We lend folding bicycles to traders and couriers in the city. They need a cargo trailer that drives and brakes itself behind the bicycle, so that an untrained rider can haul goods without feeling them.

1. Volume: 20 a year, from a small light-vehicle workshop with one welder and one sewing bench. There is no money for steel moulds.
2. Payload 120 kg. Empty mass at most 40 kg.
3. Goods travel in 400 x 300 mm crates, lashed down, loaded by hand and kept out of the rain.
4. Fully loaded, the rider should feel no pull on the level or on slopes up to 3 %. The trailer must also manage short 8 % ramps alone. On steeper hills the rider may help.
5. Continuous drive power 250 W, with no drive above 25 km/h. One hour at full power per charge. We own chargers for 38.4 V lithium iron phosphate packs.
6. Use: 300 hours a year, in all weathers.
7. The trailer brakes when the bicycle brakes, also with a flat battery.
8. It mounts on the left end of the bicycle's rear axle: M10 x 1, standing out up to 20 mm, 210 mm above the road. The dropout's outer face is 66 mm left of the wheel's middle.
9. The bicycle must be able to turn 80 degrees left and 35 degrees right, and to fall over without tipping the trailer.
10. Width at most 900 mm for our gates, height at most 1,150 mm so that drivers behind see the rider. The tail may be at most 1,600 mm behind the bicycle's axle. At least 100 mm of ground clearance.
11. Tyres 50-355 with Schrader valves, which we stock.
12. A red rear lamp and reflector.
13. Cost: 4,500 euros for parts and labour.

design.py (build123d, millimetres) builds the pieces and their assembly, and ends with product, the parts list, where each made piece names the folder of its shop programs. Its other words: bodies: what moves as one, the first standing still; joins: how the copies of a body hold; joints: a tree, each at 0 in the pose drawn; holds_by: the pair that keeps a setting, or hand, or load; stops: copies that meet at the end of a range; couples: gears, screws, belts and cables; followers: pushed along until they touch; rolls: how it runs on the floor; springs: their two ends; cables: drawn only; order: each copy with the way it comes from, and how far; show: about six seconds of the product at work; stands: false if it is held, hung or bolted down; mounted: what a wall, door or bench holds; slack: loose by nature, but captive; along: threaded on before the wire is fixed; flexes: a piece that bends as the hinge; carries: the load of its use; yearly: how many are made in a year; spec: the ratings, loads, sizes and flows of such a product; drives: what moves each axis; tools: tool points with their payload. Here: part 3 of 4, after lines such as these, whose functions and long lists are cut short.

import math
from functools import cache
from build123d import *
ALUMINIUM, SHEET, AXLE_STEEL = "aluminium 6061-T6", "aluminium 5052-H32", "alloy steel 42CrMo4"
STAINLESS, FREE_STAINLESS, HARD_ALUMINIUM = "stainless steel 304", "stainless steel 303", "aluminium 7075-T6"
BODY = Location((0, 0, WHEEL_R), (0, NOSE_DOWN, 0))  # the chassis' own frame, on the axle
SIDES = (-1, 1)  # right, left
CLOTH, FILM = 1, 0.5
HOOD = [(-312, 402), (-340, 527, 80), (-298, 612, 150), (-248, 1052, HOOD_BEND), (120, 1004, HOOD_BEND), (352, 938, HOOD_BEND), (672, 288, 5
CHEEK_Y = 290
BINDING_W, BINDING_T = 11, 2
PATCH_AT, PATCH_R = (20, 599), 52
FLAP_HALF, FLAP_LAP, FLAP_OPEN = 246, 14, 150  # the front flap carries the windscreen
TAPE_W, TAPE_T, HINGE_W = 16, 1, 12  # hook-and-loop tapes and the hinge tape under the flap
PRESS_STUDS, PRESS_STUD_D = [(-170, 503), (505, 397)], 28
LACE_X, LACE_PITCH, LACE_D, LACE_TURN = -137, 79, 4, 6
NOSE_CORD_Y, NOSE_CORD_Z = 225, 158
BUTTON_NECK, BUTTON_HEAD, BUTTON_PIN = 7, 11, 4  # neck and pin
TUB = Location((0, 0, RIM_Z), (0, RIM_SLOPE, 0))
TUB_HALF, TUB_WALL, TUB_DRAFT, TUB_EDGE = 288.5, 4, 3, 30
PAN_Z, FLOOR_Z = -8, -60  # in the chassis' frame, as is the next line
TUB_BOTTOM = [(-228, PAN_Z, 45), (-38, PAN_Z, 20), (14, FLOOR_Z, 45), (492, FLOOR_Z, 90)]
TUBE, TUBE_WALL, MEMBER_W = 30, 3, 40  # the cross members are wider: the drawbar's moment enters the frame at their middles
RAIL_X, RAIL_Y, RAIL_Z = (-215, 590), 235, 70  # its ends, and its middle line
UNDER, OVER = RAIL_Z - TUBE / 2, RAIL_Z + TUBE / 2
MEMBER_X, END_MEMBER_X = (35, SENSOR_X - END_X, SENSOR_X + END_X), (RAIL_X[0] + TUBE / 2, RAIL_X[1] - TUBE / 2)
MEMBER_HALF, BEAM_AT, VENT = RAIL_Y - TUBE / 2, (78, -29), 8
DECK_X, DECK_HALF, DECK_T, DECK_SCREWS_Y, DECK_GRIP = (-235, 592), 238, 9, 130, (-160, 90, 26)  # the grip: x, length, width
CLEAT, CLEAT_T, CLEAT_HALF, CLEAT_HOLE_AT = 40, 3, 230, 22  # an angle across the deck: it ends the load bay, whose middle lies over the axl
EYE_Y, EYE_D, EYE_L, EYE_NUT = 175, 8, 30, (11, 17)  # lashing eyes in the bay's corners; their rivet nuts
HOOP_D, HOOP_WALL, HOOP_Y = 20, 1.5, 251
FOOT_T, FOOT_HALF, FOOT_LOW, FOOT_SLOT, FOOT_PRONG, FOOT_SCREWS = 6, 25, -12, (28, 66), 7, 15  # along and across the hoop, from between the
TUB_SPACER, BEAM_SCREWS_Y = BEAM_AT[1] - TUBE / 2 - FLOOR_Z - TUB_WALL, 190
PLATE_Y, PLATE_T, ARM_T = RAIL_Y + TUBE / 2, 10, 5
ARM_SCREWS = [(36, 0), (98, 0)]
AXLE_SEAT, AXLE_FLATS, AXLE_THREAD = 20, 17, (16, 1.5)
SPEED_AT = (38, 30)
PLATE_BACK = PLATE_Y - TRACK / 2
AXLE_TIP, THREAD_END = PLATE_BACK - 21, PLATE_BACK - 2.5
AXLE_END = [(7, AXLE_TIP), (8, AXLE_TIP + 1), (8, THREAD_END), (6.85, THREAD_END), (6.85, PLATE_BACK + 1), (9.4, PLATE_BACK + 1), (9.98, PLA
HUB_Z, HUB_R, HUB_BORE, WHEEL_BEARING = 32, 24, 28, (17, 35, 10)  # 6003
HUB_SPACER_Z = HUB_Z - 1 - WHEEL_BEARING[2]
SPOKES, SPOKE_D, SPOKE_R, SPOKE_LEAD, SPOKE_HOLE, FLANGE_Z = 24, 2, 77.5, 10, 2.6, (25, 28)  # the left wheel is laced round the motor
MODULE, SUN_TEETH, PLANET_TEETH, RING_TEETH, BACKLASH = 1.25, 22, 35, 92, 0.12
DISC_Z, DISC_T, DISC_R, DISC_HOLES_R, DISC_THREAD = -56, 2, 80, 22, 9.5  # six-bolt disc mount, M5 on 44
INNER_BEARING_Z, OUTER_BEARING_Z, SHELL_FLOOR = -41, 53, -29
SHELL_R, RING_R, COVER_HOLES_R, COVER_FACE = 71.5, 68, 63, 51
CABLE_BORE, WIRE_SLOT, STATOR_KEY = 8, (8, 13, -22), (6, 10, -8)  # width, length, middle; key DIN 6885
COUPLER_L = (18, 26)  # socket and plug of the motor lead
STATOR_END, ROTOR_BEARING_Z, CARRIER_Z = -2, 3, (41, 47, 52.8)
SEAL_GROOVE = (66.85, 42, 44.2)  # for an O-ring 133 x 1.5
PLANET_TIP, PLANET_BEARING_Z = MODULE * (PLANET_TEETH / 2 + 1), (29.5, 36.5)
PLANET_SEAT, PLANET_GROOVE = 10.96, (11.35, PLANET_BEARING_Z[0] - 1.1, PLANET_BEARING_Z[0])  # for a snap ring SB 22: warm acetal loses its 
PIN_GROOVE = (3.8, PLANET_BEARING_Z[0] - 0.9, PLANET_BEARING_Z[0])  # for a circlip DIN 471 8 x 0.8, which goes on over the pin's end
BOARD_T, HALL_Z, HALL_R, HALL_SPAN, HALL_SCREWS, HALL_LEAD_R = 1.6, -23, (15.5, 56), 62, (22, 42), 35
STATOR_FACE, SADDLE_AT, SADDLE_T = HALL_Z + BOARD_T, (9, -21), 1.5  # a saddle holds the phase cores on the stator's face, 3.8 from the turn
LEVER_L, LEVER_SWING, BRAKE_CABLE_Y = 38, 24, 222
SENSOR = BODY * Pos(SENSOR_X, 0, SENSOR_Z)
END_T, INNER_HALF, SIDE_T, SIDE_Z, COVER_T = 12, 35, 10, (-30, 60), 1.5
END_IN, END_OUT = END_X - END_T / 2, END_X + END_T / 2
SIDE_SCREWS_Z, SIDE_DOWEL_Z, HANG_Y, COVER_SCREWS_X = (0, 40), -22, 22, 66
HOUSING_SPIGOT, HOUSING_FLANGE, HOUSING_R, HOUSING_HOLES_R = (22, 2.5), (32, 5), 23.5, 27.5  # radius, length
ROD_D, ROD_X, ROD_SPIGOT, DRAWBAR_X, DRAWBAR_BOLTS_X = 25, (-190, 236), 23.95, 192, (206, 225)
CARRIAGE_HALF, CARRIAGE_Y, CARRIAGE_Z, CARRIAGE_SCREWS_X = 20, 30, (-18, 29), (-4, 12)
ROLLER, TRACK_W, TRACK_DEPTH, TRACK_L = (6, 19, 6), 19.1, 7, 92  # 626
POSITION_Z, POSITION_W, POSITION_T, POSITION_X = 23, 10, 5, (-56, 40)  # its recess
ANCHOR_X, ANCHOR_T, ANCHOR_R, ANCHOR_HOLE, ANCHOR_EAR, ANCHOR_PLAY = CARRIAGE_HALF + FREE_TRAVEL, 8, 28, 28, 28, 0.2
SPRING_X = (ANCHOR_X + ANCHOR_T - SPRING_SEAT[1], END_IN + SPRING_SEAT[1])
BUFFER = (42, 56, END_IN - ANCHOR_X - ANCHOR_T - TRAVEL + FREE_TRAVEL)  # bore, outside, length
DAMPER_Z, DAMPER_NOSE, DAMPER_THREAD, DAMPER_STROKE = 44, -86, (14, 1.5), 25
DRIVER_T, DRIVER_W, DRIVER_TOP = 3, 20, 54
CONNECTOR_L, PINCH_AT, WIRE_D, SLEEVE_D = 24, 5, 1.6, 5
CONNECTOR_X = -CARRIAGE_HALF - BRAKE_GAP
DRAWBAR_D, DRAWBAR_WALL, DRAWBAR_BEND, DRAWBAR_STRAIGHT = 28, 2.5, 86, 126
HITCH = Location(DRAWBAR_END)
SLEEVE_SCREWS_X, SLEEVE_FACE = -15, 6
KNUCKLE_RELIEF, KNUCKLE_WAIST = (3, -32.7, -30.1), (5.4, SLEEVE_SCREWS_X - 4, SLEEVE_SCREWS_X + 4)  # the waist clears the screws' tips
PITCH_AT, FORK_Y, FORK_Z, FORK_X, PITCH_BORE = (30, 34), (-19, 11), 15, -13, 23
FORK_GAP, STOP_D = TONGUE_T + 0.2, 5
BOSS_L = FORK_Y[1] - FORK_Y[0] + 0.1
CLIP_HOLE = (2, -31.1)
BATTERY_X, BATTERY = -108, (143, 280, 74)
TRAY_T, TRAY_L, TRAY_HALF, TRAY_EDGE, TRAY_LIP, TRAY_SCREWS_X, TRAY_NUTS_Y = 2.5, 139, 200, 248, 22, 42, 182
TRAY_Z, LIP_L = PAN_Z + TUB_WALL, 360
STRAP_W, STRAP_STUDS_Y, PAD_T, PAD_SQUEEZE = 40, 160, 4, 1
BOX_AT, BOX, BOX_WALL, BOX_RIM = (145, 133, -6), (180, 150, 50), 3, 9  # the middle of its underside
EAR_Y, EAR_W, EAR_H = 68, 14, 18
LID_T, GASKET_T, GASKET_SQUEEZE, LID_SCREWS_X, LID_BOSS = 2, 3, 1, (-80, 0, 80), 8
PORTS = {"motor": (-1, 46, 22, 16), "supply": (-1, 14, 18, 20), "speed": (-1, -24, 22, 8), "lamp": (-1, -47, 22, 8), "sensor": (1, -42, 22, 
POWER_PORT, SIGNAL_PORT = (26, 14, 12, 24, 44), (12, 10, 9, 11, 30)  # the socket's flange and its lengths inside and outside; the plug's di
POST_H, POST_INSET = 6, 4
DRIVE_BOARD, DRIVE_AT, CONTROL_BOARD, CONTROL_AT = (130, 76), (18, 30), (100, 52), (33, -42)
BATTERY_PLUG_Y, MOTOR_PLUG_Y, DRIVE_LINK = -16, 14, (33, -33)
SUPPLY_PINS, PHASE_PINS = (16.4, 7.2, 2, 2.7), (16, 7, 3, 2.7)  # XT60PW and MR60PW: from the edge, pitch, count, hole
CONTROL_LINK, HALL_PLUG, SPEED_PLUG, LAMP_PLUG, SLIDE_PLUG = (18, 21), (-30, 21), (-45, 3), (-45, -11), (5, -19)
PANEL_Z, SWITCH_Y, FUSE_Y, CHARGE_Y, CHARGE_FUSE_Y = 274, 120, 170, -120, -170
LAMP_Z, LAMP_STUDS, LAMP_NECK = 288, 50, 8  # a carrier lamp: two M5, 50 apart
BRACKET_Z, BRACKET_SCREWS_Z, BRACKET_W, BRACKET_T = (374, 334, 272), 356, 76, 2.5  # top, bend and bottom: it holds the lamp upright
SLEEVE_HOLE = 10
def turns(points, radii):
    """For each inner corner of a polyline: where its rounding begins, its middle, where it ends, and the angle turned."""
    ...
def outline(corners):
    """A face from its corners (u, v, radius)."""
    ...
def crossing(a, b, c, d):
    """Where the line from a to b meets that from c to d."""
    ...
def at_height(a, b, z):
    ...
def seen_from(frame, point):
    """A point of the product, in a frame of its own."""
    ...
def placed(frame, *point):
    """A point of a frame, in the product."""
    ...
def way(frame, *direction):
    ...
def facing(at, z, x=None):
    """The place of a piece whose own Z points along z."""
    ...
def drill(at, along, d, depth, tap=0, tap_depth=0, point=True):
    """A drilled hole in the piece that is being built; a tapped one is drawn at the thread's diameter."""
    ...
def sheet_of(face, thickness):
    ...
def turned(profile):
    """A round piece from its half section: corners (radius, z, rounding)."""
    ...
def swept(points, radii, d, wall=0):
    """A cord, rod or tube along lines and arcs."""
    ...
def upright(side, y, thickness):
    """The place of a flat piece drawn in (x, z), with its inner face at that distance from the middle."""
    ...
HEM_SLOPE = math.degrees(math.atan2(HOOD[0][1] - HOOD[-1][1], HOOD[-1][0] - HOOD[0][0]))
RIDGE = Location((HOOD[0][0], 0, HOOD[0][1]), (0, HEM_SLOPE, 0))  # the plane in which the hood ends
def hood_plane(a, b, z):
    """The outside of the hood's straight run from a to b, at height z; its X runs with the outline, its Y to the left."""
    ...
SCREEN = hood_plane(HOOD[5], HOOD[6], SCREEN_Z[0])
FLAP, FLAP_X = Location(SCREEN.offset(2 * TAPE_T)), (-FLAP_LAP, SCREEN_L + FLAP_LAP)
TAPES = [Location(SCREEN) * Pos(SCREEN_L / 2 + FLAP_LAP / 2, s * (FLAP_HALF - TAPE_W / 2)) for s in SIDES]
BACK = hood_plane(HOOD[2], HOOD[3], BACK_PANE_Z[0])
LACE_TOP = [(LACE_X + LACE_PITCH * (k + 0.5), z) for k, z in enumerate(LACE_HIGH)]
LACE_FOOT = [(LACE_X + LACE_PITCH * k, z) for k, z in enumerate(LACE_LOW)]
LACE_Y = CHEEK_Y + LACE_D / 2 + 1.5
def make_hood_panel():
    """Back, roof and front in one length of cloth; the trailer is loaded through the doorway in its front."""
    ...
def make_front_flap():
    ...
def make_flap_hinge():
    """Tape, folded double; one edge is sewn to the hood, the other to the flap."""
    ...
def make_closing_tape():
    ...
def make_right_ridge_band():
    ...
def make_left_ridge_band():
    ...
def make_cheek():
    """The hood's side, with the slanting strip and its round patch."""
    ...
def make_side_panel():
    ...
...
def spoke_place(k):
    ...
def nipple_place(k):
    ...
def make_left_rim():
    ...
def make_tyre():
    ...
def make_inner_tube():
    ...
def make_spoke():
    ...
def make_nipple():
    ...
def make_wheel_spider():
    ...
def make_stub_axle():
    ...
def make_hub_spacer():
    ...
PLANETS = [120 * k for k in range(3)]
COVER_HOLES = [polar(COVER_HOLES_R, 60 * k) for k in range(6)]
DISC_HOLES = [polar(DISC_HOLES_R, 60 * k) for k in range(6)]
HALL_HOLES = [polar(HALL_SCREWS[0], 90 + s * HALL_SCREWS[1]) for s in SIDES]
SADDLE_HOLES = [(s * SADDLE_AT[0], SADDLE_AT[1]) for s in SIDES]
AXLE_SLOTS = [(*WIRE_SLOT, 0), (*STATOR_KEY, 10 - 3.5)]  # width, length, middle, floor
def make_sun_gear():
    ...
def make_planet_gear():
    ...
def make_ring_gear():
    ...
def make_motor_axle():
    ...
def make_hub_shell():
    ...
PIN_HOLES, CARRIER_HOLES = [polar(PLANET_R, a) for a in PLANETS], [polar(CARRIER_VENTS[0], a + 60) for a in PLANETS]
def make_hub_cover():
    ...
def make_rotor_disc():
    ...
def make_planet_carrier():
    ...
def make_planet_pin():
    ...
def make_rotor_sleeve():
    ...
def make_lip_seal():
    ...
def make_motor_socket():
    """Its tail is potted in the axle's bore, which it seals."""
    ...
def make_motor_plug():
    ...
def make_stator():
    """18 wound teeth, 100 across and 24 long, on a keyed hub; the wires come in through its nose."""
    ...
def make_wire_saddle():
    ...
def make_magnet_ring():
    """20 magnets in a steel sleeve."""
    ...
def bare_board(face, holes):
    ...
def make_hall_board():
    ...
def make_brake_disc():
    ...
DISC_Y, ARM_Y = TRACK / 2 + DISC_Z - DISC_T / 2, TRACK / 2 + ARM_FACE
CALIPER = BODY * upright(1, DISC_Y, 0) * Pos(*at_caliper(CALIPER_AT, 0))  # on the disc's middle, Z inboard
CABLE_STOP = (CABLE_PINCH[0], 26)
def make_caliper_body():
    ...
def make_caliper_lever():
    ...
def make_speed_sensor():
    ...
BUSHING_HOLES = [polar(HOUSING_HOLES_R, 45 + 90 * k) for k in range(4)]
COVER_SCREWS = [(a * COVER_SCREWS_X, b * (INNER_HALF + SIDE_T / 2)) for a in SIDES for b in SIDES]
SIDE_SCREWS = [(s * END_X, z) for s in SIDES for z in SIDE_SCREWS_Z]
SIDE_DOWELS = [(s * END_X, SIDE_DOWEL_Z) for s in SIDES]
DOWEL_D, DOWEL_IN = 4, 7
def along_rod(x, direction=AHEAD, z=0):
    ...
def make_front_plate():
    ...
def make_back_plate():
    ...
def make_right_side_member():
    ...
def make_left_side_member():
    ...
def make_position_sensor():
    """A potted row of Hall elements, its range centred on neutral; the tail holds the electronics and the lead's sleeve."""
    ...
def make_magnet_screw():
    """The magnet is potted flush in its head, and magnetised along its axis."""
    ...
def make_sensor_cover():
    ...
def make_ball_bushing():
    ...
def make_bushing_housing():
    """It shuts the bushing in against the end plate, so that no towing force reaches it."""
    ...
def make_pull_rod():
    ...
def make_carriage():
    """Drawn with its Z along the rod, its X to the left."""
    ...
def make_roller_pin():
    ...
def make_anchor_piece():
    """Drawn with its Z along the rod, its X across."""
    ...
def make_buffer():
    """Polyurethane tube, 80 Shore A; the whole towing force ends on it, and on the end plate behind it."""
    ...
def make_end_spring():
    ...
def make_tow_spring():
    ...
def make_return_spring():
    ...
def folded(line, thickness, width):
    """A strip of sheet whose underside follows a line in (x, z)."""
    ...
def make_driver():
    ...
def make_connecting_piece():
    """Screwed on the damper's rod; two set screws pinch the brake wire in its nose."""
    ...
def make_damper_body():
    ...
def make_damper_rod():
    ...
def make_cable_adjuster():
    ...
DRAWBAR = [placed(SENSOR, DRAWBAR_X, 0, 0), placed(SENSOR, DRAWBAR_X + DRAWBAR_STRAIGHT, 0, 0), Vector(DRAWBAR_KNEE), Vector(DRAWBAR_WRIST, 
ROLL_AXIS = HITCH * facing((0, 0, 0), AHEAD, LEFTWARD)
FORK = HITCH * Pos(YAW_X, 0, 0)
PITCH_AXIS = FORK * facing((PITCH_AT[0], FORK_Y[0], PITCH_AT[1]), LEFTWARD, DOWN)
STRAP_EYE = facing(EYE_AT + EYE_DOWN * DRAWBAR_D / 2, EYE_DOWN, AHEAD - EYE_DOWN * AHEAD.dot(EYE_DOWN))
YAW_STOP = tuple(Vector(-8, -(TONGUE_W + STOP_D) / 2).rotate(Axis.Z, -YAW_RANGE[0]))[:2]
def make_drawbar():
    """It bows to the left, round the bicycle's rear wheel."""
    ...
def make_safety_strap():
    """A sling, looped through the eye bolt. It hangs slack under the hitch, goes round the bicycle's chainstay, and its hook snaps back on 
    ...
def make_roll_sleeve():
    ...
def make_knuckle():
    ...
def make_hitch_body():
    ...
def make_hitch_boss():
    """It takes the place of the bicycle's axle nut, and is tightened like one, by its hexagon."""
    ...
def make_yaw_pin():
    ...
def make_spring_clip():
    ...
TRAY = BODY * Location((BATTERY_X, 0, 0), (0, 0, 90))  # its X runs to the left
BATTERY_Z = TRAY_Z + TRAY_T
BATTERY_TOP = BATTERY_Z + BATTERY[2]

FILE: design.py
TRAY_LINE = [(-TRAY_EDGE, UNDER - TRAY_T), (-TRAY_HALF - TRAY_T, UNDER - TRAY_T, TRAY_T), (-TRAY_HALF - TRAY_T, TRAY_Z, 2 * TRAY_T)]
TRAY_LINE += [(-c[0], *c[1:]) for c in TRAY_LINE[::-1]]
LIP_X = TRAY_L / 2 + 2 * TRAY_T
LIP_LINE = [(-LIP_X, TRAY_Z + TRAY_LIP), (-LIP_X, TRAY_Z, 2 * TRAY_T), (LIP_X, TRAY_Z, 2 * TRAY_T), (LIP_X, TRAY_Z + TRAY_LIP)]
TRAY_FLOOR_HOLES = [*((s * STRAP_STUDS_Y, 5) for s in SIDES), *((s * TRAY_NUTS_Y, 6.4) for s in SIDES)]
STRAP_LINE = [(-STRAP_STUDS_Y - 9, BATTERY_Z), (-BATTERY[1] / 2 - 0.5, BATTERY_Z, 2 * TRAY_T), (-BATTERY[1] / 2 - 0.5, BATTERY_TOP + PAD_T - PAD_SQUEEZE, TRAY_T)]
STRAP_LINE += [(-c[0], *c[1:]) for c in STRAP_LINE[::-1]]
BATTERY_SOCKET = (BATTERY_X - 45, 40)  # x and z, in both ends


def make_battery_tray():
    with BuildPart() as tray:
        add(folded(TRAY_LINE, TRAY_T, TRAY_L))
        add(folded(LIP_LINE, TRAY_T, LIP_L), rotation=(0, 0, 90))
        for y, d in TRAY_FLOOR_HOLES:
            drill((y, 0, TRAY_Z), UP, d, TRAY_T, point=False)
        for x, y in TRAY_SCREWS:
            drill((y, x - BATTERY_X, UNDER), DOWN, 6.5, TRAY_T, point=False)
    return tray.part


def make_battery_strap():
    with BuildPart() as strap:
        add(folded(STRAP_LINE, TRAY_T, STRAP_W))
        for s in SIDES:
            drill((s * STRAP_STUDS_Y, 0, BATTERY_Z), UP, 6.5, TRAY_T, point=False)
    return strap.part


def make_battery_pad():
    return sheet_of(RectangleRounded(BATTERY[1] - 20, STRAP_W, 3), PAD_T)


def make_battery():
    with BuildPart() as pack:
        Box(*BATTERY, align=(Align.CENTER, Align.CENTER, Align.MIN))
        fillet(pack.edges(), 4)
        with Locations(*((BATTERY_SOCKET[0] - BATTERY_X, s * BATTERY[1] / 2, BATTERY_SOCKET[1] - BATTERY_Z) for s in SIDES)):
            Box(8.2, 16, 16, mode=Mode.SUBTRACT)
    return pack.part


def make_power_plug(wide, thick, length):
    """Keyed by two cut corners; it goes in toward -Z."""
    return sheet_of(outline([(-wide / 2, -thick / 2), (wide / 2 - 2.5, -thick / 2), (wide / 2, 2.5 - thick / 2), (wide / 2, thick / 2 - 2.5), (wide / 2 - 2.5, thick / 2), (-wide / 2, thick / 2)]), length)


def make_board_socket(wide, thick, length):
    """A right-angle socket: it lies on the board and opens toward -X."""
    with BuildPart() as socket:
        Box(length, wide, thick, align=(Align.MIN, Align.CENTER, Align.MIN))
        with Locations((0, 0, thick / 2)):
            Box(14, wide - 1.6, thick - 1.6, mode=Mode.SUBTRACT)
    return socket.part


XH_PITCH, XH_HEIGHT = 2.5, 9.8


def make_signal_plug(poles):
    """A keyed JST XH header with its plug in it."""
    with BuildPart() as plug:
        Box(XH_PITCH * (poles + 1), 5.75, 7, align=(Align.CENTER, Align.CENTER, Align.MIN))
        Box(XH_PITCH * poles + 0.8, 4.1, XH_HEIGHT, align=(Align.CENTER, Align.CENTER, Align.MIN))
    return plug.part


PANEL_HOLES = {SWITCH_Y: 19, FUSE_Y: 16, CHARGE_Y: 16, CHARGE_FUSE_Y: 16}
BRACKET_TOP, BRACKET_BEND, BRACKET_BOLT = (at_height(*TUB_LINE[1:3], z) for z in (*BRACKET_Z[:2], BRACKET_SCREWS_Z))
BRACKET_LINE = [(BRACKET_BEND[0], BRACKET_Z[2]), (*BRACKET_BEND, 2 * BRACKET_T), BRACKET_TOP]
BRACKET_FEET = [tub_wall(1, BRACKET_SCREWS_Z, s * LAMP_STUDS / 2) for s in SIDES]
LAMP = facing((BRACKET_BEND[0] - BRACKET_T, 0, LAMP_Z), ASTERN, DOWN)
LAMP_FEET, LAMP_GROMMET = [LAMP * Pos(0, s * LAMP_STUDS / 2) for s in SIDES], tub_wall(1, LAMP_Z + 2)
LAMP_HOLES = [(0, LAMP_NECK + 0.5), *((s * LAMP_STUDS / 2, CLEAR[5]) for s in SIDES)]


def panel_part(thread, flange, proud, depth):
    """A switch, holder or socket that a nut draws against a wall."""
    return turned([(0, proud), (thread / 2, proud, 1), (thread / 2, 3), (flange / 2, 3, 1), (flange / 2, 0), (thread / 2, 0), (thread / 2, -12), (thread / 2 - 1.5, -12), (thread / 2 - 1.5, -depth), (0, -depth)])


def make_main_switch():
    with BuildPart() as switch:
        add(panel_part(PANEL_HOLES[SWITCH_Y], 26, 6, 28))
        with Locations((0, 0, 12)):
            Box(20, 4, 14)
    return switch.part


def make_fuse_holder():
    return panel_part(PANEL_HOLES[FUSE_Y], 21, 12, 30)


def make_charge_socket():
    return panel_part(PANEL_HOLES[CHARGE_Y], 22, 7, 20)


def make_lamp_bracket():
    with BuildPart() as bracket:
        add(folded(BRACKET_LINE, BRACKET_T, BRACKET_W))
        for place, d in [*((LAMP * Pos(0, y), d) for y, d in LAMP_HOLES), *((foot * Pos(0, 0, BRACKET_T), CLEAR[5]) for foot in BRACKET_FEET)]:
            drill(place.position, -way(place, 0, 0, 1), d, BRACKET_T, point=False)
    return bracket.part

def make_rear_lamp():
    with BuildPart() as lamp:
        extrude(outline([(a * 18, b * 42, 12) for a, b in ((-1, -1), (1, -1), (1, 1), (-1, 1))]), amount=14, dir=UP)
        fillet(lamp.edges().group_by(Axis.Z)[-1], 5)
        add(ring(0, LAMP_NECK, 8, -8))
        with Locations(*((0, s * LAMP_STUDS / 2, -6.5) for s in SIDES)):
            Cylinder(2.5, 13)
    return lamp.part


# ================================================================ electronics box
BOX_FRAME = BODY * Pos(*BOX_AT)
BOARD_Z = BOX_WALL + POST_H
DRIVE, CONTROL = BOX_FRAME * Pos(*DRIVE_AT, BOARD_Z), BOX_FRAME * Pos(*CONTROL_AT, BOARD_Z)
LID_SCREWS = [(x, s * (BOX[1] + BOX_RIM - 1) / 2) for s in SIDES for x in LID_SCREWS_X]
LID_Z = BOX[2] + GASKET_T - GASKET_SQUEEZE
PORT_PLACES = {name: facing((wall * BOX[0] / 2, y, z), AHEAD * wall, UP) for name, (wall, y, z, _) in PORTS.items()}


def corner_holes(size):
    return [(a * (size[0] / 2 - POST_INSET), b * (size[1] / 2 - POST_INSET)) for a in SIDES for b in SIDES]


POSTS = [(at[0] + x, at[1] + y) for at, size in ((DRIVE_AT, DRIVE_BOARD), (CONTROL_AT, CONTROL_BOARD)) for x, y in corner_holes(size)]


def make_electronics_box():
    top, on_floor = UNDER - BOX_AT[2], (Align.CENTER, Align.CENTER, Align.MIN)
    with BuildPart() as box:
        with BuildSketch():
            RectangleRounded(*BOX[:2], 6)
        extrude(amount=BOX[2])
        with BuildSketch(Plane.XY.offset(BOX[2])):
            RectangleRounded(BOX[0], BOX[1] + 2 * BOX_RIM, 4)
        extrude(amount=-10)
        for x, y in EARS:
            out = math.copysign(1, x - BOX_AT[0])
            wall, tip = out * BOX[0] / 2, x - BOX_AT[0] + out * 8
            with BuildSketch(Plane.XZ.offset(BOX_AT[1] - y)):
                add(outline([(wall - out * BOX_WALL, top - EAR_H - 10), (wall + out * 10, top - EAR_H, 3), (tip, top - EAR_H, 3), (tip, top), (wall + out, top), (wall + out, BOX[2]), (wall - out * BOX_WALL, BOX[2])]))
            extrude(amount=EAR_W / 2, both=True)
            drill((x - BOX_AT[0], y - BOX_AT[1], top), DOWN, 6, EAR_H, point=False)
        with BuildSketch(Plane.XY.offset(BOX_WALL)):
            RectangleRounded(BOX[0] - 2 * BOX_WALL, BOX[1] - 2 * BOX_WALL, 3)
        extrude(amount=BOX[2] - BOX_WALL, mode=Mode.SUBTRACT)
        with Locations(*((x, y, BOX_WALL) for x, y in POSTS)):
            Cylinder(4, POST_H, align=on_floor)
        for x, y in POSTS:
            drill((x, y, BOARD_Z), DOWN, 4, 6.5, point=False)
        with Locations(*((x, y, BOX[2]) for x, y in LID_SCREWS)):
            Cylinder(LID_BOSS / 2, LID_Z - BOX[2], align=on_floor)  # the lid stops on these
        for x, y in LID_SCREWS:
            drill((x, y, LID_Z), DOWN, 5, 12, point=False)
        for name, place in PORT_PLACES.items():
            drill(place.position, -way(place, 0, 0, 1), PORTS[name][3] + 0.4, BOX_WALL, point=False)
    return box.part


def make_port_socket(thread, flange, inside, outside, *_):
    """It goes in from inside the box, with its short leads on; a nut draws its sealed flange against the wall."""
    return turned([(0, outside), (thread / 2, outside), (thread / 2, -BOX_WALL), (flange / 2, -BOX_WALL), (flange / 2, -BOX_WALL - 3), (thread / 2 - 1, -BOX_WALL - 3), (thread / 2 - 1, -inside), (0, -inside)])


def make_port_plug(thread, flange, inside, outside, d, length):
    """Keyed; its ring screws on to the socket."""
    return turned([(0, outside), (thread / 2, outside), (thread / 2, outside - 5), (d / 2, outside - 5), (d / 2, outside + 7), (0.42 * d, outside + 7), (0.42 * d, length - 8), (0.3 * d, length), (0, length)])


def lid_sheet(thickness, opening):
    with BuildPart() as lid:
        with BuildSketch():
            RectangleRounded(BOX[0], BOX[1] + 2 * BOX_RIM, 4)
            with Locations(*LID_SCREWS):
                Circle(CLEAR[4] / 2, mode=Mode.SUBTRACT)
            if opening:
                RectangleRounded(BOX[0] - 2 * BOX_WALL - 4, BOX[1] - 2 * BOX_WALL - 4, 3, mode=Mode.SUBTRACT)
                with Locations(*((x, y + math.copysign(5, y)) for x, y in LID_SCREWS)):
                    SlotCenterToCenter(10, LID_BOSS + 0.4, rotation=90, mode=Mode.SUBTRACT)
        extrude(amount=thickness)
    return lid.part


def make_box_lid():
    return lid_sheet(LID_T, False)


def make_lid_gasket():
    return lid_sheet(GASKET_T, True)


def make_drive_board():
    blank = bare_board(RectangleRounded(*DRIVE_BOARD, 3).face(), corner_holes(DRIVE_BOARD))
    with BuildPart() as board:
        add(blank)
        for y, (inset, pitch, count, d) in ((BATTERY_PLUG_Y, SUPPLY_PINS), (MOTOR_PLUG_Y, PHASE_PINS)):
            with Locations((inset - DRIVE_BOARD[0] / 2, y, BOARD_T)), GridLocations(0, pitch, 1, count):
                Hole(d / 2)
    return board.part


def make_control_board():
    return bare_board(RectangleRounded(*CONTROL_BOARD, 3).face(), corner_holes(CONTROL_BOARD))


# ================================================================ what passes through the tub
SLOT = in_tub(*crossing(*TUB_LINE[5:7], *((p.X, p.Z) for p in DRAWBAR[:2])))
SLEEVE_AT = (seen_from(BODY, placed(CALIPER, *CABLE_STOP, 0)).X, BRAKE_CABLE_Y)
TUB_SCREWS = [*((BATTERY_X, s * TRAY_NUTS_Y, PAN_Z) for s in SIDES), *((BEAM_AT[0], s * BEAM_SCREWS_Y, FLOOR_Z) for s in SIDES), (MEMBER_X[2], 0, FLOOR_Z)]
DRAINS = [(TUB_BOTTOM[-1][0] - 45, s * 120, FLOOR_Z) for s in SIDES]
CORD_FEET = [tub_wall(5, NOSE_CORD_Z, s * NOSE_CORD_Y) for s in SIDES]


def make_nose_cord():
    """Shock cord from the hood's hem to a button under the nose."""
    foot = placed(CORD_FEET[1], BUTTON_NECK / 2, 0, 9)
    hem = Vector(HOOD[-1][0] - 0.5, 0, HOOD[-1][1] - 1)
    return swept([(foot.X, 0, foot.Z), hem], [], LACE_D)


def tub_holes():
    """Each hole's mouth on the outside, its normal and its diameter, in the tub's frame."""
    places = [*((BODY * facing(at, DOWN), 6.5) for at in TUB_SCREWS), *((BODY * facing(at, DOWN), 6) for at in DRAINS), (BODY * facing((*SLEEVE_AT, PAN_Z), DOWN), SLEEVE_HOLE),
              *((tub_wall(1, PANEL_Z, y), d + 0.3) for y, d in PANEL_HOLES.items()), (LAMP_GROMMET, SLEEVE_HOLE), *((place, CLEAR[5]) for place in BRACKET_FEET), *((place, BUTTON_PIN) for place in CORD_FEET)]
    return [*((*tub_side(s, *p), BUTTON_PIN) for s in SIDES for p in LACE_FOOT), *(((TUB.inverse() * p).position, way(TUB.inverse() * p, 0, 0, 1), d) for p, d in places)]


# ================================================================ places of the copies
def side_place(side):
    """The inner face of a side member."""
    return SENSOR * facing((0, side * INNER_HALF, 0), (0, -side, 0), (side, 0, 0))


def brace_place(k):
    run = HOOP[3 + k] - HOOP[2 + k]
    return facing((BRACES[k].X, 0, BRACES[k].Y), (run.X, 0, run.Y), LEFTWARD)


def key_place(width, length, middle, floor):
    return LEFT * facing((0, -floor, middle), RIGHTWARD, UP)


def under(frame, *at):
    """A place whose Z points down."""
    return frame * facing(at, DOWN)


END_PLATES = [along_rod(s * END_IN, AHEAD * s) for s in SIDES]
ROLLER_PINS = [SENSOR * facing((0, s * CARRIAGE_Y, 0), (0, s, 0)) for s in SIDES]
PLANET_PLACES = [LEFT * Pos(*at) for at in PIN_HOLES]
CONNECTOR = along_rod(CONNECTOR_X - CONNECTOR_L, AHEAD, DAMPER_Z)
PANEL = {y: tub_wall(1, PANEL_Z, y) for y in PANEL_HOLES}
RIVET_NUTS = [*(BODY * Pos(x, y, OVER) for x, y in DECK_SCREWS), *(under(BODY, x, y, UNDER) for x, y in TRAY_SCREWS + EARS),
              *(under(BODY, x, y, BEAM_AT[1] - TUBE / 2) for x, y, _ in TUB_SCREWS[2:4]), *FOOT_BOLTS]
HOUSINGS = [along_rod(s * END_OUT, AHEAD * s) for s in SIDES]
BOX_PORTS = {name: BOX_FRAME * place for name, place in PORT_PLACES.items()}
BATTERY_PLUGS = [BODY * facing((BATTERY_SOCKET[0], s * (BATTERY[1] / 2 - 8), BATTERY_SOCKET[1]), (0, s, 0), UP) for s in SIDES]
XT60, MR60, PLUG_L = (15.8, 8), (21.8, 7.6), 18  # plugs: wide, thick
SOCKETS = [DRIVE * Pos(-DRIVE_BOARD[0] / 2, y, BOARD_T) for y in (BATTERY_PLUG_Y, MOTOR_PLUG_Y)]
BOARD_PLUGS = [socket * facing((7, 0, size[1] / 2 + 0.8), ASTERN, LEFTWARD) for socket, size in zip(SOCKETS, (XT60, MR60))]
SIGNAL_PLUGS = {"drive link": DRIVE * Pos(*DRIVE_LINK, BOARD_T), "control link": CONTROL * Pos(*CONTROL_LINK, BOARD_T), "hall": CONTROL * Pos(*HALL_PLUG, BOARD_T),
                "speed": CONTROL * Location((*SPEED_PLUG, BOARD_T), (0, 0, 90)), "lamp": CONTROL * Location((*LAMP_PLUG, BOARD_T), (0, 0, 90)), "slide": CONTROL * Pos(*SLIDE_PLUG, BOARD_T)}
SPEED_SENSOR = BODY * facing((SPEED_AT[0], DISC_Y - DISC_T / 2 - 1, SPEED_AT[1]), RIGHTWARD)
SIGNAL_PORTS = [BOX_PORTS[name] for name in ("speed", "lamp", "sensor")]

if __name__ == "__main__":
    rail, rail_plug, member, end_member, rivet_nut, hoop, cross_tube = make_side_rail(), make_rail_plug(), make_cross_member(), make_end_member(), make_rivet_nut(), make_hoop(), make_cross_tube()
    cheek, side_panel, side_window, rear_binding, front_binding = make_cheek(), make_side_panel(), make_side_window(), make_rear_binding(), make_front_binding()
    patch_ring, lacing, nose_cord, press_stud, cloth_button, tub_button = make_patch_ring(), make_lacing(), make_nose_cord(), make_press_stud(), make_cloth_button(), make_tub_button()
    tyre, inner_tube, spoke, nipple = make_tyre(), make_inner_tube(), make_spoke(), make_nipple()
    planet, planet_pin, roller_pin, anchor, bushing, sensor_cover = make_planet_gear(), make_planet_pin(), make_roller_pin(), make_anchor_piece(), make_ball_bushing(), make_sensor_cover()
    b6003, b6004, b6001, b6802, b608, b626 = (make_bearing(*size) for size in (WHEEL_BEARING, (20, 42, 12), (12, 28, 8), (15, 24, 5), (8, 22, 7), ROLLER))
    housing, buffer, foot, tape = make_bushing_housing(), make_buffer(), make_hoop_foot(), make_closing_tape()
    washer5, nut5, nut6 = ring(5.3, 10, 1), make_nut(5, 8, 4.7, 1.5), make_nut(6, 10, 5.2, 1.8)
    assembly = Compound(children=[
        *[BODY * Pos(0, s * RAIL_Y, RAIL_Z) * rail for s in SIDES],  # Side rail
        *[BODY * Location((x, 0, RAIL_Z), (0, 0, 90)) * member for x in MEMBER_X],  # Cross member
        *[BODY * Location((x, 0, RAIL_Z), (0, 0, 90)) * end_member for x in END_MEMBER_X],  # End member
        BODY * Location((BEAM_AT[0], 0, BEAM_AT[1]), (0, 0, 90)) * make_axle_beam(),  # Axle beam-1
        BODY * upright(-1, PLATE_Y, PLATE_T) * make_right_axle_plate(),  # Right axle plate-1
        BODY * upright(1, PLATE_Y, PLATE_T) * make_left_axle_plate(),  # Left axle plate-1
        *[BODY * facing((x, s * RAIL_Y, RAIL_Z), AHEAD * end, UP) * rail_plug for s in SIDES for x, end in zip(RAIL_X, SIDES)],  # Rail plug
        *[place * rivet_nut for place in RIVET_NUTS],  # Rivet nut
        *[BODY * Pos(x, y, OVER) * ring(EYE_D, *EYE_NUT, -EYE_NUT[1]) for x, y in EYES],  # Eye rivet nut
        BODY * upright(-1, PLATE_Y + PLATE_T, ARM_T) * make_axle_arm(),  # Axle arm-1
        BODY * upright(1, PLATE_Y + PLATE_T, ARM_T) * make_torque_arm(),  # Torque arm-1
        *[BODY * facing((x, s * ARM_Y, z), (0, s, 0)) * make_button_screw(6, 16) for s in SIDES for x, z in ARM_SCREWS],  # Arm screw
        *[under(wheel, 0, 0, PLATE_BACK) * ring(17, 30, 3) for wheel in (RIGHT, LEFT)],  # Axle washer
        *[under(wheel, 0, 0, PLATE_BACK - 3) * make_nut(16, 24, 14.8) for wheel in (RIGHT, LEFT)],  # Axle nut
        BODY * Pos(0, 0, OVER) * make_deck(),  # Deck-1
        *[BODY * Pos(x, y, OVER + DECK_T) * make_countersunk_screw(5, 20) for x, y in DECK_SCREWS],  # Deck screw
        BODY * Location((MEMBER_X[1] - CLEAT_HOLE_AT, 0, OVER + DECK_T), (0, 0, -90)) * make_cleat(),  # Cleat-1
        *[BODY * Pos(x, y, OVER + DECK_T + CLEAT_T * (x > 0)) * make_eye_bolt(EYE_D, EYE_L) for x, y in EYES],  # Lashing eye
        *[upright(s, HOOP_Y, 0) * hoop for s in SIDES],  # Hoop
        *[place * foot for place in FEET],  # Hoop foot
        *[place * Pos(0, 0, FOOT_T) * make_countersunk_screw(5, 16) for place in FOOT_BOLTS],  # Hoop screw
        *[brace_place(k) * cross_tube for k in range(2)],  # Cross tube

        TUB * make_tub(),  # Tub-1
        *[BODY * Pos(x, y, z + TUB_WALL) * ring(5.3, 15, TUB_SPACER) for x, y, z in TUB_SCREWS[2:]],  # Tub spacer
        *[under(BODY, *at) * ring(5.3, 15, 1.2) for at in TUB_SCREWS],  # Tub washer
        *[under(BODY, x, y, z - 1.2) * make_button_screw(5, 12) for x, y, z in TUB_SCREWS[:2]],  # Pan screw
        *[under(BODY, x, y, z - 1.2) * make_button_screw(5, 25) for x, y, z in TUB_SCREWS[2:]],  # Floor screw
        *[place * tub_button for place in [*(TUB * facing(*tub_side(s, *p)) for s in SIDES for p in LACE_FOOT), *CORD_FEET]],  # Tub button
        *[place * make_grommet(SLEEVE_HOLE, SLEEVE_D, TUB_WALL) for place in (under(BODY, *SLEEVE_AT, PAN_Z), LAMP_GROMMET)],  # Grommet
        shield_place() * make_heat_shield(),  # Heat shield-1
        Location() * make_hood_panel(),  # Hood panel-1
        RIDGE * make_right_ridge_band(),  # Right ridge band-1
        RIDGE * make_left_ridge_band(),  # Left ridge band-1
        *[upright(s, CHEEK_Y, CLOTH) * cheek for s in SIDES],  # Cheek
        *[upright(s, CHEEK_Y - CLOTH, CLOTH) * side_panel for s in SIDES],  # Side panel
        *[upright(s, CHEEK_Y - CLOTH - FILM, FILM) * side_window for s in SIDES],  # Side window
        FLAP * make_front_flap(),  # Front flap-1
        FLAP * Pos(0, 0, -FILM) * make_windscreen(),  # Windscreen-1
        Location(SCREEN) * Pos(-FLAP_LAP - 1, 0) * make_flap_hinge(),  # Flap hinge-1
        *[place * tape for place in TAPES],  # Hook tape
        *[place * Pos(0, 0, TAPE_T) * tape for place in TAPES],  # Loop tape
        Location(BACK.offset(-CLOTH - FILM)) * make_rear_window(),  # Rear window-1
        *[upright(s, CHEEK_Y + CLOTH, BINDING_T) * rear_binding for s in SIDES],  # Rear binding
        *[upright(s, CHEEK_Y + CLOTH, BINDING_T) * front_binding for s in SIDES],  # Front binding
        Location((HOOD[-1][0], 0, HOOD[-1][1]), (0, HEM_SLOPE, 0)) * make_nose_binding(),  # Nose binding-1
        Location(hood_plane(*HOOD[:2], HOOD[0][1] + BINDING_W / 2)) * make_tail_binding(),  # Tail binding-1
        *[upright(s, CHEEK_Y + CLOTH, BINDING_T) * Pos(*PATCH_AT) * patch_ring for s in SIDES],  # Patch ring
        Location() * make_rear_piping(),  # Rear piping-1
        Location() * make_front_piping(),  # Front piping-1
        *[facing((x, s * (CHEEK_Y + CLOTH), z), (0, s, 0)) * press_stud for s in SIDES for x, z in PRESS_STUDS],  # Press stud
        *[facing((x, s * CHEEK_Y, z), (0, s, 0)) * cloth_button for s in SIDES for x, z in LACE_TOP],  # Cloth button
        *[upright(s, LACE_Y, 0) * lacing for s in SIDES],  # Lacing
        *[Pos(0, s * NOSE_CORD_Y, 0) * nose_cord for s in SIDES],  # Nose cord

        RIGHT * make_stub_axle(),  # Stub axle-1
        *[RIGHT * Pos(0, 0, z) * b6003[0] for z in (1 - HUB_Z, HUB_SPACER_Z)],  # Wheel bearing inner
        *[RIGHT * Pos(0, 0, z) * b6003[1] for z in (1 - HUB_Z, HUB_SPACER_Z)],  # Wheel bearing outer
        RIGHT * make_hub_spacer(),  # Hub spacer-1
        RIGHT * Pos(0, 0, HUB_Z - 1) * ring(8.4, 21, 4),  # Hub washer-1
        RIGHT * Pos(0, 0, HUB_Z + 3) * make_button_screw(8, 20),  # Hub screw-1
        RIGHT_WHEEL * make_wheel_spider(),  # Wheel spider-1
        *[wheel * tyre for wheel in (RIGHT_WHEEL, LEFT_WHEEL)],  # Tyre
        *[wheel * inner_tube for wheel in (RIGHT_WHEEL * Rot(0, 0, RIGHT_VALVE), LEFT_WHEEL)],  # Inner tube
        LEFT_WHEEL * make_left_rim(),  # Left rim-1
        *[LEFT_WHEEL * spoke_place(k) * spoke for k in range(SPOKES)],  # Spoke
        *[LEFT_WHEEL * nipple_place(k) * nipple for k in range(SPOKES)],  # Nipple

        LEFT * make_motor_axle(),  # Motor axle-1
        key_place(*AXLE_SLOTS[1]) * make_key(*STATOR_KEY[:2]),  # Stator key-1
        under(LEFT, 0, 0, AXLE_END[0][1]) * make_motor_socket(),  # Motor socket-1
        under(LEFT, 0, 0, AXLE_END[0][1] - COUPLER_L[0]) * make_motor_plug(),  # Motor plug-1
        LEFT * make_stator(),  # Stator-1
        LEFT * Pos(0, 0, STATOR_END) * make_circlip(19, 26, 1.2, 4),  # Stator circlip-1
        LEFT * Pos(0, 0, HALL_Z) * make_hall_board(),  # Hall board-1
        *[under(LEFT, x, y, HALL_Z) * make_button_screw(3, 6) for x, y in HALL_HOLES],  # Hall screw
        LEFT * facing((0, SADDLE_AT[1], STATOR_FACE), DOWN, AHEAD) * make_wire_saddle(),  # Wire saddle-1
        *[under(LEFT, x, y, STATOR_FACE - SADDLE_T) * make_button_screw(3, 6) for x, y in SADDLE_HOLES],  # Saddle screw
        LEFT * Pos(0, 0, INNER_BEARING_Z) * b6004[0],  # Shell bearing inner-1
        LEFT * Pos(0, 0, INNER_BEARING_Z) * b6004[1],  # Shell bearing outer-1
        LEFT * Pos(0, 0, OUTER_BEARING_Z) * b6001[0],  # Cover bearing inner-1
        LEFT * Pos(0, 0, OUTER_BEARING_Z) * b6001[1],  # Cover bearing outer-1
        *[LEFT * Pos(0, 0, ROTOR_BEARING_Z + 5 * k) * b6802[0] for k in range(2)],  # Rotor bearing inner
        *[LEFT * Pos(0, 0, ROTOR_BEARING_Z + 5 * k) * b6802[1] for k in range(2)],  # Rotor bearing outer
        LEFT * make_rotor_disc(),  # Rotor disc-1
        LEFT * make_magnet_ring(),  # Magnet ring-1
        LEFT * make_sun_gear(),  # Sun gear-1
        LEFT * make_rotor_sleeve(),  # Rotor sleeve-1
        LEFT * make_planet_carrier(),  # Planet carrier-1
        *[place * planet_pin for place in PLANET_PLACES],  # Planet pin
        *[place * Pos(0, 0, PLANET_BEARING_Z[0]) * b608[0] for place in PLANET_PLACES],  # Planet bearing inner
        *[place * Pos(0, 0, PLANET_BEARING_Z[0]) * b608[1] for place in PLANET_PLACES],  # Planet bearing outer
        *[place * Rot(0, 0, a * (1 + SUN_TEETH / PLANET_TEETH)) * planet for place, a in zip(PLANET_PLACES, PLANETS)],  # Planet gear
        *[place * Pos(0, 0, PLANET_BEARING_Z[0] - 0.8) * make_circlip(2 * PIN_GROOVE[0], 11, 0.8, 1.5) for place in PLANET_PLACES],  # Planet clip
        *[place * Pos(0, 0, PLANET_BEARING_Z[0] - 1) * make_circlip(19.2, 2 * PLANET_GROOVE[0], 1, 5) for place in PLANET_PLACES],  # Planet circlip
        LEFT * make_ring_gear(),  # Ring gear-1
        LEFT_WHEEL * make_hub_shell(),  # Hub shell-1
        LEFT * Pos(0, 0, DISC_Z) * make_lip_seal(),  # Lip seal-1
        LEFT_WHEEL * make_hub_cover(),  # Hub cover-1
        LEFT * Pos(0, 0, sum(SEAL_GROOVE[1:]) / 2) * make_oring(133, 1.5),  # Cover seal-1
        *[LEFT_WHEEL * Pos(x, y, COVER_FACE) * ring(4.2, 8, 1) for x, y in COVER_HOLES],  # Sealing washer
        *[LEFT_WHEEL * Pos(x, y, COVER_FACE + 1) * make_cap_screw(4, 35) for x, y in COVER_HOLES],  # Cover screw
        LEFT_WHEEL * Pos(0, 0, DISC_Z - DISC_T) * make_brake_disc(),  # Brake disc-1
        *[under(LEFT_WHEEL, x, y, DISC_Z - DISC_T) * make_button_screw(5, 10) for x, y in DISC_HOLES],  # Disc screw
        CALIPER * make_caliper_body(),  # Caliper body-1
        CALIPER * make_caliper_lever(),  # Caliper lever-1
        *[BODY * facing((x, ARM_Y - ARM_T, z), RIGHTWARD) * make_button_screw(6, 12) for x, z in CALIPER_SCREWS],  # Caliper screw
        SPEED_SENSOR * make_speed_sensor(),  # Speed sensor-1
        BODY * facing((SPEED_AT[0], PLATE_Y + PLATE_T, SPEED_AT[1]), LEFTWARD) * make_nut(8, 13, 4),  # Speed sensor nut-1

        END_PLATES[0] * make_back_plate(),  # Back plate-1
        END_PLATES[1] * make_front_plate(),  # Front plate-1
        side_place(-1) * make_right_side_member(),  # Right side member-1
        side_place(1) * make_left_side_member(),  # Left side member-1
        *[under(side_place(s), x, z, -SIDE_T) * make_cap_screw(5, 20) for s in SIDES for x, z in SIDE_SCREWS],  # Side screw
        *[side_place(s) * Pos(x, z, DOWEL_IN - 16) * make_dowel(DOWEL_D, 16) for s in SIDES for x, z in SIDE_DOWELS],  # Side dowel
        *[SENSOR * Pos(0, 0, z) * sensor_cover for z in (SIDE_Z[0] - COVER_T, SIDE_Z[1])],  # Sensor cover
        *[SENSOR * facing((x, y, z + s * COVER_T), UP * s) * make_button_screw(4, 10) for s, z in zip(SIDES, SIDE_Z) for x, y in COVER_SCREWS],  # Sensor cover screw
        *[BODY * Pos(x, s * HANG_Y, UNDER + TUBE_WALL) * make_cap_screw(6, 16) for x in MEMBER_X[1:] for s in SIDES],  # Sensor screw
        *[place * housing for place in HOUSINGS],  # Bushing housing

        *[place * Pos(0, 0, 0.1 - HOUSING_SPIGOT[1]) * bushing for place in HOUSINGS],  # Ball bushing
        *[place * Pos(x, y, HOUSING_FLANGE[1]) * make_cap_screw(4, 16) for place in HOUSINGS for x, y in BUSHING_HOLES],  # Bushing screw
        *[place * Pos(0, 0, -BUFFER[2]) * buffer for place in END_PLATES],  # Buffer
        along_rod(0) * make_pull_rod(),  # Pull rod-1
        along_rod(0) * make_carriage(),  # Carriage-1
        *[place * roller_pin for place in ROLLER_PINS],  # Roller pin
        *[place * Pos(0, 0, 5.5) * b626[0] for place in ROLLER_PINS],  # Roller inner
        *[place * Pos(0, 0, 5.5) * b626[1] for place in ROLLER_PINS],  # Roller outer
        SENSOR * make_driver(),  # Driver-1
        *[SENSOR * Pos(x, 0, CARRIAGE_Z[1] + DRIVER_T) * make_button_screw(5, 12) for x in CARRIAGE_SCREWS_X],  # Carriage screw
        SENSOR * facing((0, CARRIAGE_Y, POSITION_Z), LEFTWARD, AHEAD) * make_magnet_screw(),  # Magnet screw-1
        side_place(1) * make_position_sensor(),  # Position sensor-1
        *[along_rod(s * ANCHOR_X, AHEAD * s) * anchor for s in SIDES],  # Anchor piece
        along_rod(-SPRING_X[0], ASTERN) * make_end_spring(),  # End spring-1
        along_rod(SPRING_X[0]) * make_tow_spring(),  # Tow spring-1
        along_rod(DAMPER_NOSE, AHEAD, DAMPER_Z) * make_damper_body(),  # Damper body-1
        along_rod(DAMPER_NOSE, AHEAD, DAMPER_Z) * make_damper_rod(),  # Damper rod-1
        along_rod(-END_OUT, ASTERN, DAMPER_Z) * make_nut(DAMPER_THREAD[0], 19, 5),  # Damper nut-1
        along_rod(DAMPER_NOSE, AHEAD, DAMPER_Z) * make_return_spring(),  # Return spring-1
        CONNECTOR * make_connecting_piece(),  # Connecting piece-1
        *[CONNECTOR * facing((0, s * (WIRE_D / 2 + 6), CONNECTOR_L - PINCH_AT), (0, s, 0)) * make_set_screw(4, 6) for s in SIDES],  # Pinch screw
        along_rod(END_OUT, AHEAD, DAMPER_Z) * make_cable_adjuster(),  # Cable adjuster-1
        along_rod(END_OUT, AHEAD, DAMPER_Z) * make_nut(6, 10, 3),  # Adjuster nut-1

        Location() * make_drawbar(),  # Drawbar-1
        *[SENSOR * facing((x, -DRAWBAR_D / 2, 0), RIGHTWARD) * make_button_screw(6, 40) for x in DRAWBAR_BOLTS_X],  # Drawbar bolt
        *[SENSOR * facing((x, DRAWBAR_D / 2, 0), LEFTWARD) * nut6 for x in DRAWBAR_BOLTS_X],  # Drawbar nut
        STRAP_EYE * make_eye_bolt(6, 40),  # Strap eye-1
        under(STRAP_EYE, 0, 0, -DRAWBAR_D) * nut6,  # Eye nut-1
        Location() * make_safety_strap(),  # Safety strap-1
        ROLL_AXIS * make_roll_sleeve(),  # Roll sleeve-1
        *[HITCH * facing((SLEEVE_SCREWS_X, s * DRAWBAR_D / 2, 0), (0, s, 0)) * make_button_screw(6, 8) for s in SIDES],  # Sleeve screw
        ROLL_AXIS * make_knuckle(),  # Knuckle-1
        under(ROLL_AXIS, 0, 0, KNUCKLE_RELIEF[2]) * ring(8.4, 16, 1.6),  # Knuckle washer-1
        under(ROLL_AXIS, 0, 0, KNUCKLE_RELIEF[2] - 1.6) * make_nut(8, 13, 6.8, 2.4),  # Knuckle nut-1
        FORK * make_hitch_body(),  # Hitch body-1
        FORK * Pos(*YAW_STOP, -FORK_Z) * make_dowel(STOP_D, 2 * FORK_Z),  # Yaw stop-1
        FORK * Pos(0, 0, FORK_Z) * make_yaw_pin(),  # Yaw pin-1
        FORK * Pos(0, 0, FORK_Z + CLIP_HOLE[1]) * make_spring_clip(),  # Spring clip-1
        PITCH_AXIS * ring(20.06, PITCH_BORE, FORK_Y[1] - FORK_Y[0]),  # Pitch bush-1
        PITCH_AXIS * make_hitch_boss(),  # Hitch boss-1
        PITCH_AXIS * Pos(0, 0, BOSS_L) * make_circlip(19, 26, 1.2, 4),  # Boss circlip-1

        TRAY * make_battery_tray(),  # Battery tray-1
        *[under(BODY, x, y, UNDER - TRAY_T) * washer5 for x, y in TRAY_SCREWS],  # Tray washer
        *[under(BODY, x, y, UNDER - TRAY_T - 1) * make_button_screw(5, 12) for x, y in TRAY_SCREWS],  # Tray screw
        *[TRAY * Pos(s * TRAY_NUTS_Y, 0, BATTERY_Z) * turned([(2.5, -0.9), (3.2, -0.9), (3.2, 0), (4.35, 0), (4.35, 2), (2.5, 2)]) for s in SIDES],  # Clinch nut
        *[TRAY * Pos(s * STRAP_STUDS_Y, 0, TRAY_Z) * turned([(0, 0), (2.5, 0), (2.5, 14.4), (1.9, 15), (0, 15)]) for s in SIDES],  # Strap stud
        BODY * Pos(BATTERY_X, 0, BATTERY_Z) * make_battery(),  # Battery-1
        *[place * make_power_plug(*XT60, PLUG_L) for place in BATTERY_PLUGS],  # Battery plug
        TRAY * Pos(0, 0, BATTERY_TOP - PAD_SQUEEZE) * make_battery_pad(),  # Battery pad-1
        TRAY * make_battery_strap(),  # Battery strap-1
        *[TRAY * Pos(s * STRAP_STUDS_Y, 0, BATTERY_Z + TRAY_T) * washer5 for s in SIDES],  # Strap washer
        *[TRAY * Pos(s * STRAP_STUDS_Y, 0, BATTERY_Z + TRAY_T + 1) * nut5 for s in SIDES],  # Strap nut
        PANEL[SWITCH_Y] * make_main_switch(),  # Main switch-1
        under(PANEL[SWITCH_Y], 0, 0, -TUB_WALL) * make_nut(PANEL_HOLES[SWITCH_Y], 23, 3),  # Switch nut-1
        PANEL[FUSE_Y] * make_fuse_holder(),  # Fuse holder-1
        PANEL[CHARGE_FUSE_Y] * make_fuse_holder(),  # Charge fuse holder-1
        PANEL[CHARGE_Y] * make_charge_socket(),  # Charge socket-1
        *[under(PANEL[y], 0, 0, -TUB_WALL) * make_nut(PANEL_HOLES[y], 20, 3) for y in (FUSE_Y, CHARGE_FUSE_Y, CHARGE_Y)],  # Panel nut
        Location() * make_lamp_bracket(),  # Lamp bracket-1
        *[place * Pos(0, 0, BRACKET_T) * make_button_screw(5, 16) for place in BRACKET_FEET],  # Bracket screw
        *[under(place, 0, 0, -TUB_WALL) * ring(5.3, 15, 1.2) for place in BRACKET_FEET],  # Bracket washer
        *[under(place, 0, 0, -TUB_WALL - 1.2) * nut5 for place in BRACKET_FEET],  # Bracket nut
        LAMP * make_rear_lamp(),  # Rear lamp-1
        *[under(place, 0, 0, -BRACKET_T) * washer5 for place in LAMP_FEET],  # Lamp washer
        *[under(place, 0, 0, -BRACKET_T - 1) * nut5 for place in LAMP_FEET],  # Lamp nut
        BOX_FRAME * make_electronics_box(),  # Electronics box-1
        *[under(BODY, x, y, UNDER - EAR_H) * washer5 for x, y in EARS],  # Box washer
        *[under(BODY, x, y, UNDER - EAR_H - 1) * make_cap_screw(5, 30) for x, y in EARS],  # Box screw
        *[BOX_FRAME * Pos(x, y, BOARD_Z) * ring(3, 4, 5, -5) for x, y in POSTS],  # Post insert
        *[BOX_FRAME * Pos(x, y, LID_Z) * ring(4, 5, 6, -6) for x, y in LID_SCREWS],  # Lid insert
        BOX_PORTS["motor"] * make_gland(16, 19, 25, 7),  # Motor gland-1
        under(BOX_PORTS["motor"], 0, 0, -BOX_WALL) * make_nut(16, 19, 4),  # Motor gland nut-1
        BOX_PORTS["supply"] * make_port_socket(20, *POWER_PORT),  # Power inlet-1
        BOX_PORTS["supply"] * make_nut(20, 24, 4),  # Inlet nut-1
        BOX_PORTS["supply"] * make_port_plug(20, *POWER_PORT),  # Inlet plug-1
        *[place * make_port_socket(8, *SIGNAL_PORT) for place in SIGNAL_PORTS],  # Signal socket
        *[place * make_nut(8, 11, 3) for place in SIGNAL_PORTS],  # Signal socket nut
        *[place * make_port_plug(8, *SIGNAL_PORT) for place in SIGNAL_PORTS],  # Signal plug
        DRIVE * make_drive_board(),  # Drive board-1
        CONTROL * make_control_board(),  # Control board-1
        *[BOX_FRAME * Pos(x, y, BOARD_Z + BOARD_T) * make_button_screw(3, 6) for x, y in POSTS],  # Board screw
        SOCKETS[0] * make_board_socket(XT60[0] + 1.6, XT60[1] + 1.6, 17),  # Supply socket-1
        SOCKETS[1] * make_board_socket(MR60[0] + 1.6, MR60[1] + 1.6, 17),  # Phase socket-1
        BOARD_PLUGS[0] * make_power_plug(*XT60, PLUG_L),  # Supply plug-1
        BOARD_PLUGS[1] * make_power_plug(*MR60, PLUG_L),  # Phase plug-1
        *[SIGNAL_PLUGS[name] * make_signal_plug(13) for name in ("drive link", "control link")],  # Link plug
        SIGNAL_PLUGS["hall"] * make_signal_plug(5),  # Hall plug-1
        *[SIGNAL_PLUGS[name] * make_signal_plug(3) for name in ("speed", "slide")],  # Sensor plug
        SIGNAL_PLUGS["lamp"] * make_signal_plug(2),  # Lamp plug-1
        BOX_FRAME * Pos(0, 0, BOX[2] - GASKET_SQUEEZE / 2) * make_lid_gasket(),  # Lid gasket-1
        BOX_FRAME * Pos(0, 0, LID_Z) * make_box_lid(),  # Box lid-1
        *[BOX_FRAME * Pos(x, y, LID_Z + LID_T) * make_button_screw(4, 8) for x, y in LID_SCREWS],  # Lid screw
    ])


# ================================================================ the product
def copies(name, *which):
    """All of so many copies, or those from one number to another."""
    first, last = which if len(which) == 2 else (1, which[0])
    return [f"{name}-{k}" for k in range(first, last + 1)]


def one(*names):
    return [f"{name}-1" for name in names]


def xyz(vector):
    return [round(v, 4) for v in vector]


def made(material, finish, **words):
    return {"material": material, "finish": finish, **words}


def bought(name, material=None, finish=None, grams=None, **words):
    return {"bought": name, **{k: v for k, v in (("material", material), ("finish", finish), ("grams", grams)) if v}, **words}


def thread(male, d, pitch, start, end):
    """Along the piece's Z, or between two points."""
    return {"male": male, "d": d, "pitch": pitch, "from": xyz(start) if isinstance(start, (tuple, Vector)) else [0, 0, start], "to": xyz(end) if isinstance(end, (tuple, Vector)) else [0, 0, end]}


def put(names, side=None, travel=0, **words):
    return {"put": [names] if isinstance(names, str) else names, **({"from": xyz(side), "travel": travel} if side else {}), **words}


def moves(*steps):
    return [xyz(step) for step in steps]


def each(names, sides, travel):
    return [put(name, side, travel) for name, side in zip(names, sides)]


def group(name, *steps):
    return {"group": name, "steps": list(steps)}


def axis(place):
    return way(place, 0, 0, 1)


def cable(d, finish, frame, corners, bodies=("chassis", "chassis"), bend=3.3):
    """A run through corners of a frame, rounded to so many diameters; the bodies are those of its two ends."""
    points = [placed(frame, *c) for c in corners]
    through = [(points[0], points[1] - points[0])]
    for k, (start, _, end, _) in enumerate(turns(points, [bend * d] * (len(points) - 2)), 1):
        through += [(start, points[k] - points[k - 1]), (end, points[k + 1] - points[k])]
    through.append((points[-1], points[-1] - points[-2]))
    through = [stop for stop, following in zip(through, [*through[1:], None]) if not following or (stop[0] - following[0]).length > 0.5]
    on = [bodies[0], *["chassis"] * (len(through) - 2), bodies[1]]
    return {"d": d, "finish": finish, "through": [[body, xyz(at), xyz(ahead.normalized())] for body, (at, ahead) in zip(on, through)]}


def in_body(frame, *point):
    return tuple(seen_from(BODY, placed(frame, *point)))


def port(name, z, across=0):
    """A point on the axis of a gland or socket, so far outside the box."""
    return in_body(BOX_PORTS[name], 0, across, z)


def to_plug(name, rise=17):
    """Down into a signal plug."""
    return [in_body(SIGNAL_PLUGS[name], 0, 0, XH_HEIGHT + z) for z in (rise, 0)]


def terminal(y, side, out=0):
    """To the right (-1) or left of the back of a part in the rear wall."""
    return in_body(PANEL[y], 0, -side * (PANEL_HOLES[y] / 2 - 1.5 + out), -17)


FORWARD, UPWARD = way(BODY, 1, 0, 0), way(BODY, 0, 0, 1)
OUT = (RIGHTWARD, LEFTWARD)
YELLOW, SILVER, BLACK, WIRE = "#ffd000 fabric", "#e8e4e4 fabric", "black paint", {"+": "red plastic", "-": "black plastic", "signal": "grey plastic"}
MADE = {
    **dict.fromkeys(["Side rail", "Cross member", "End member", "Axle beam", "Right axle plate", "Left axle plate", "Hoop", "Hoop foot", "Cross tube", "Cleat", "Front plate", "Back plate",
                     "Bushing housing", "Carriage", "Hub spacer", "Rotor disc"], made(ALUMINIUM, "aluminium")),
    **dict.fromkeys(["Right side member", "Left side member"], made(HARD_ALUMINIUM, "aluminium")),
    **dict.fromkeys(["Hub shell", "Hub cover", "Hitch body"], made(ALUMINIUM, "black anodised aluminium")),
    **dict.fromkeys(["Sensor cover", "Battery tray", "Battery strap", "Box lid", "Lamp bracket", "Heat shield"], made(SHEET, "aluminium")),
    **dict.fromkeys(["Axle arm", "Torque arm", "Driver"], made(STAINLESS, "stainless steel")),
    **dict.fromkeys(["Planet pin", "Rotor sleeve", "Connecting piece", "Yaw pin"], made(FREE_STAINLESS, "stainless steel")),
    **dict.fromkeys(["Sun gear", "Ring gear", "Planet carrier", "Roller pin"], made(AXLE_STEEL, "blackened steel")),
    **dict.fromkeys(["Drawbar", "Knuckle"], made(AXLE_STEEL, "zinc steel")),
    **dict.fromkeys(["End spring", "Tow spring", "Return spring"], made("spring steel", "zinc steel")),
    **dict.fromkeys(["Hood panel", "Front flap", "Flap hinge", "Right ridge band", "Left ridge band", "Cheek", "Side panel"], made("fabric", YELLOW)),
    **dict.fromkeys(["Rear binding", "Front binding", "Nose binding", "Tail binding", "Patch ring"], made("fabric", SILVER)),
    **dict.fromkeys(["Side window", "Windscreen", "Rear window"], made("PET", "clear", flexible=True)),
    **dict.fromkeys(["Drive board", "Control board", "Hall board"], made("FR4", "green plastic")),
    "Tub": made("ASA", "#7a5630 plastic"), "Deck": made("plywood", "birch"), "Wheel spider": made("aluminium A356", BLACK), "Pull rod": made("case-hardening steel 16MnCr5", "chrome"),
    "Anchor piece": made("acetal (POM)", "white plastic"), "Buffer": made("TPU", "orange plastic"),
    "Planet gear": made("acetal (POM)", "white plastic"), "Roll sleeve": made("phosphor bronze", "bronze"), "Electronics box": made("PA12", "dark grey plastic"),
    **dict.fromkeys(["Lid gasket", "Battery pad"], made("foam", "black rubber")),  # closed-cell EPDM
}
MADE["Stub axle"] = MADE["Motor axle"] = made(AXLE_STEEL, "zinc steel", threads=[thread(True, *AXLE_THREAD, AXLE_TIP, THREAD_END)])
MADE["Back plate"] = made(ALUMINIUM, "aluminium", threads=[thread(False, *DAMPER_THREAD, (0, DAMPER_Z, 0), (0, DAMPER_Z, END_T))])
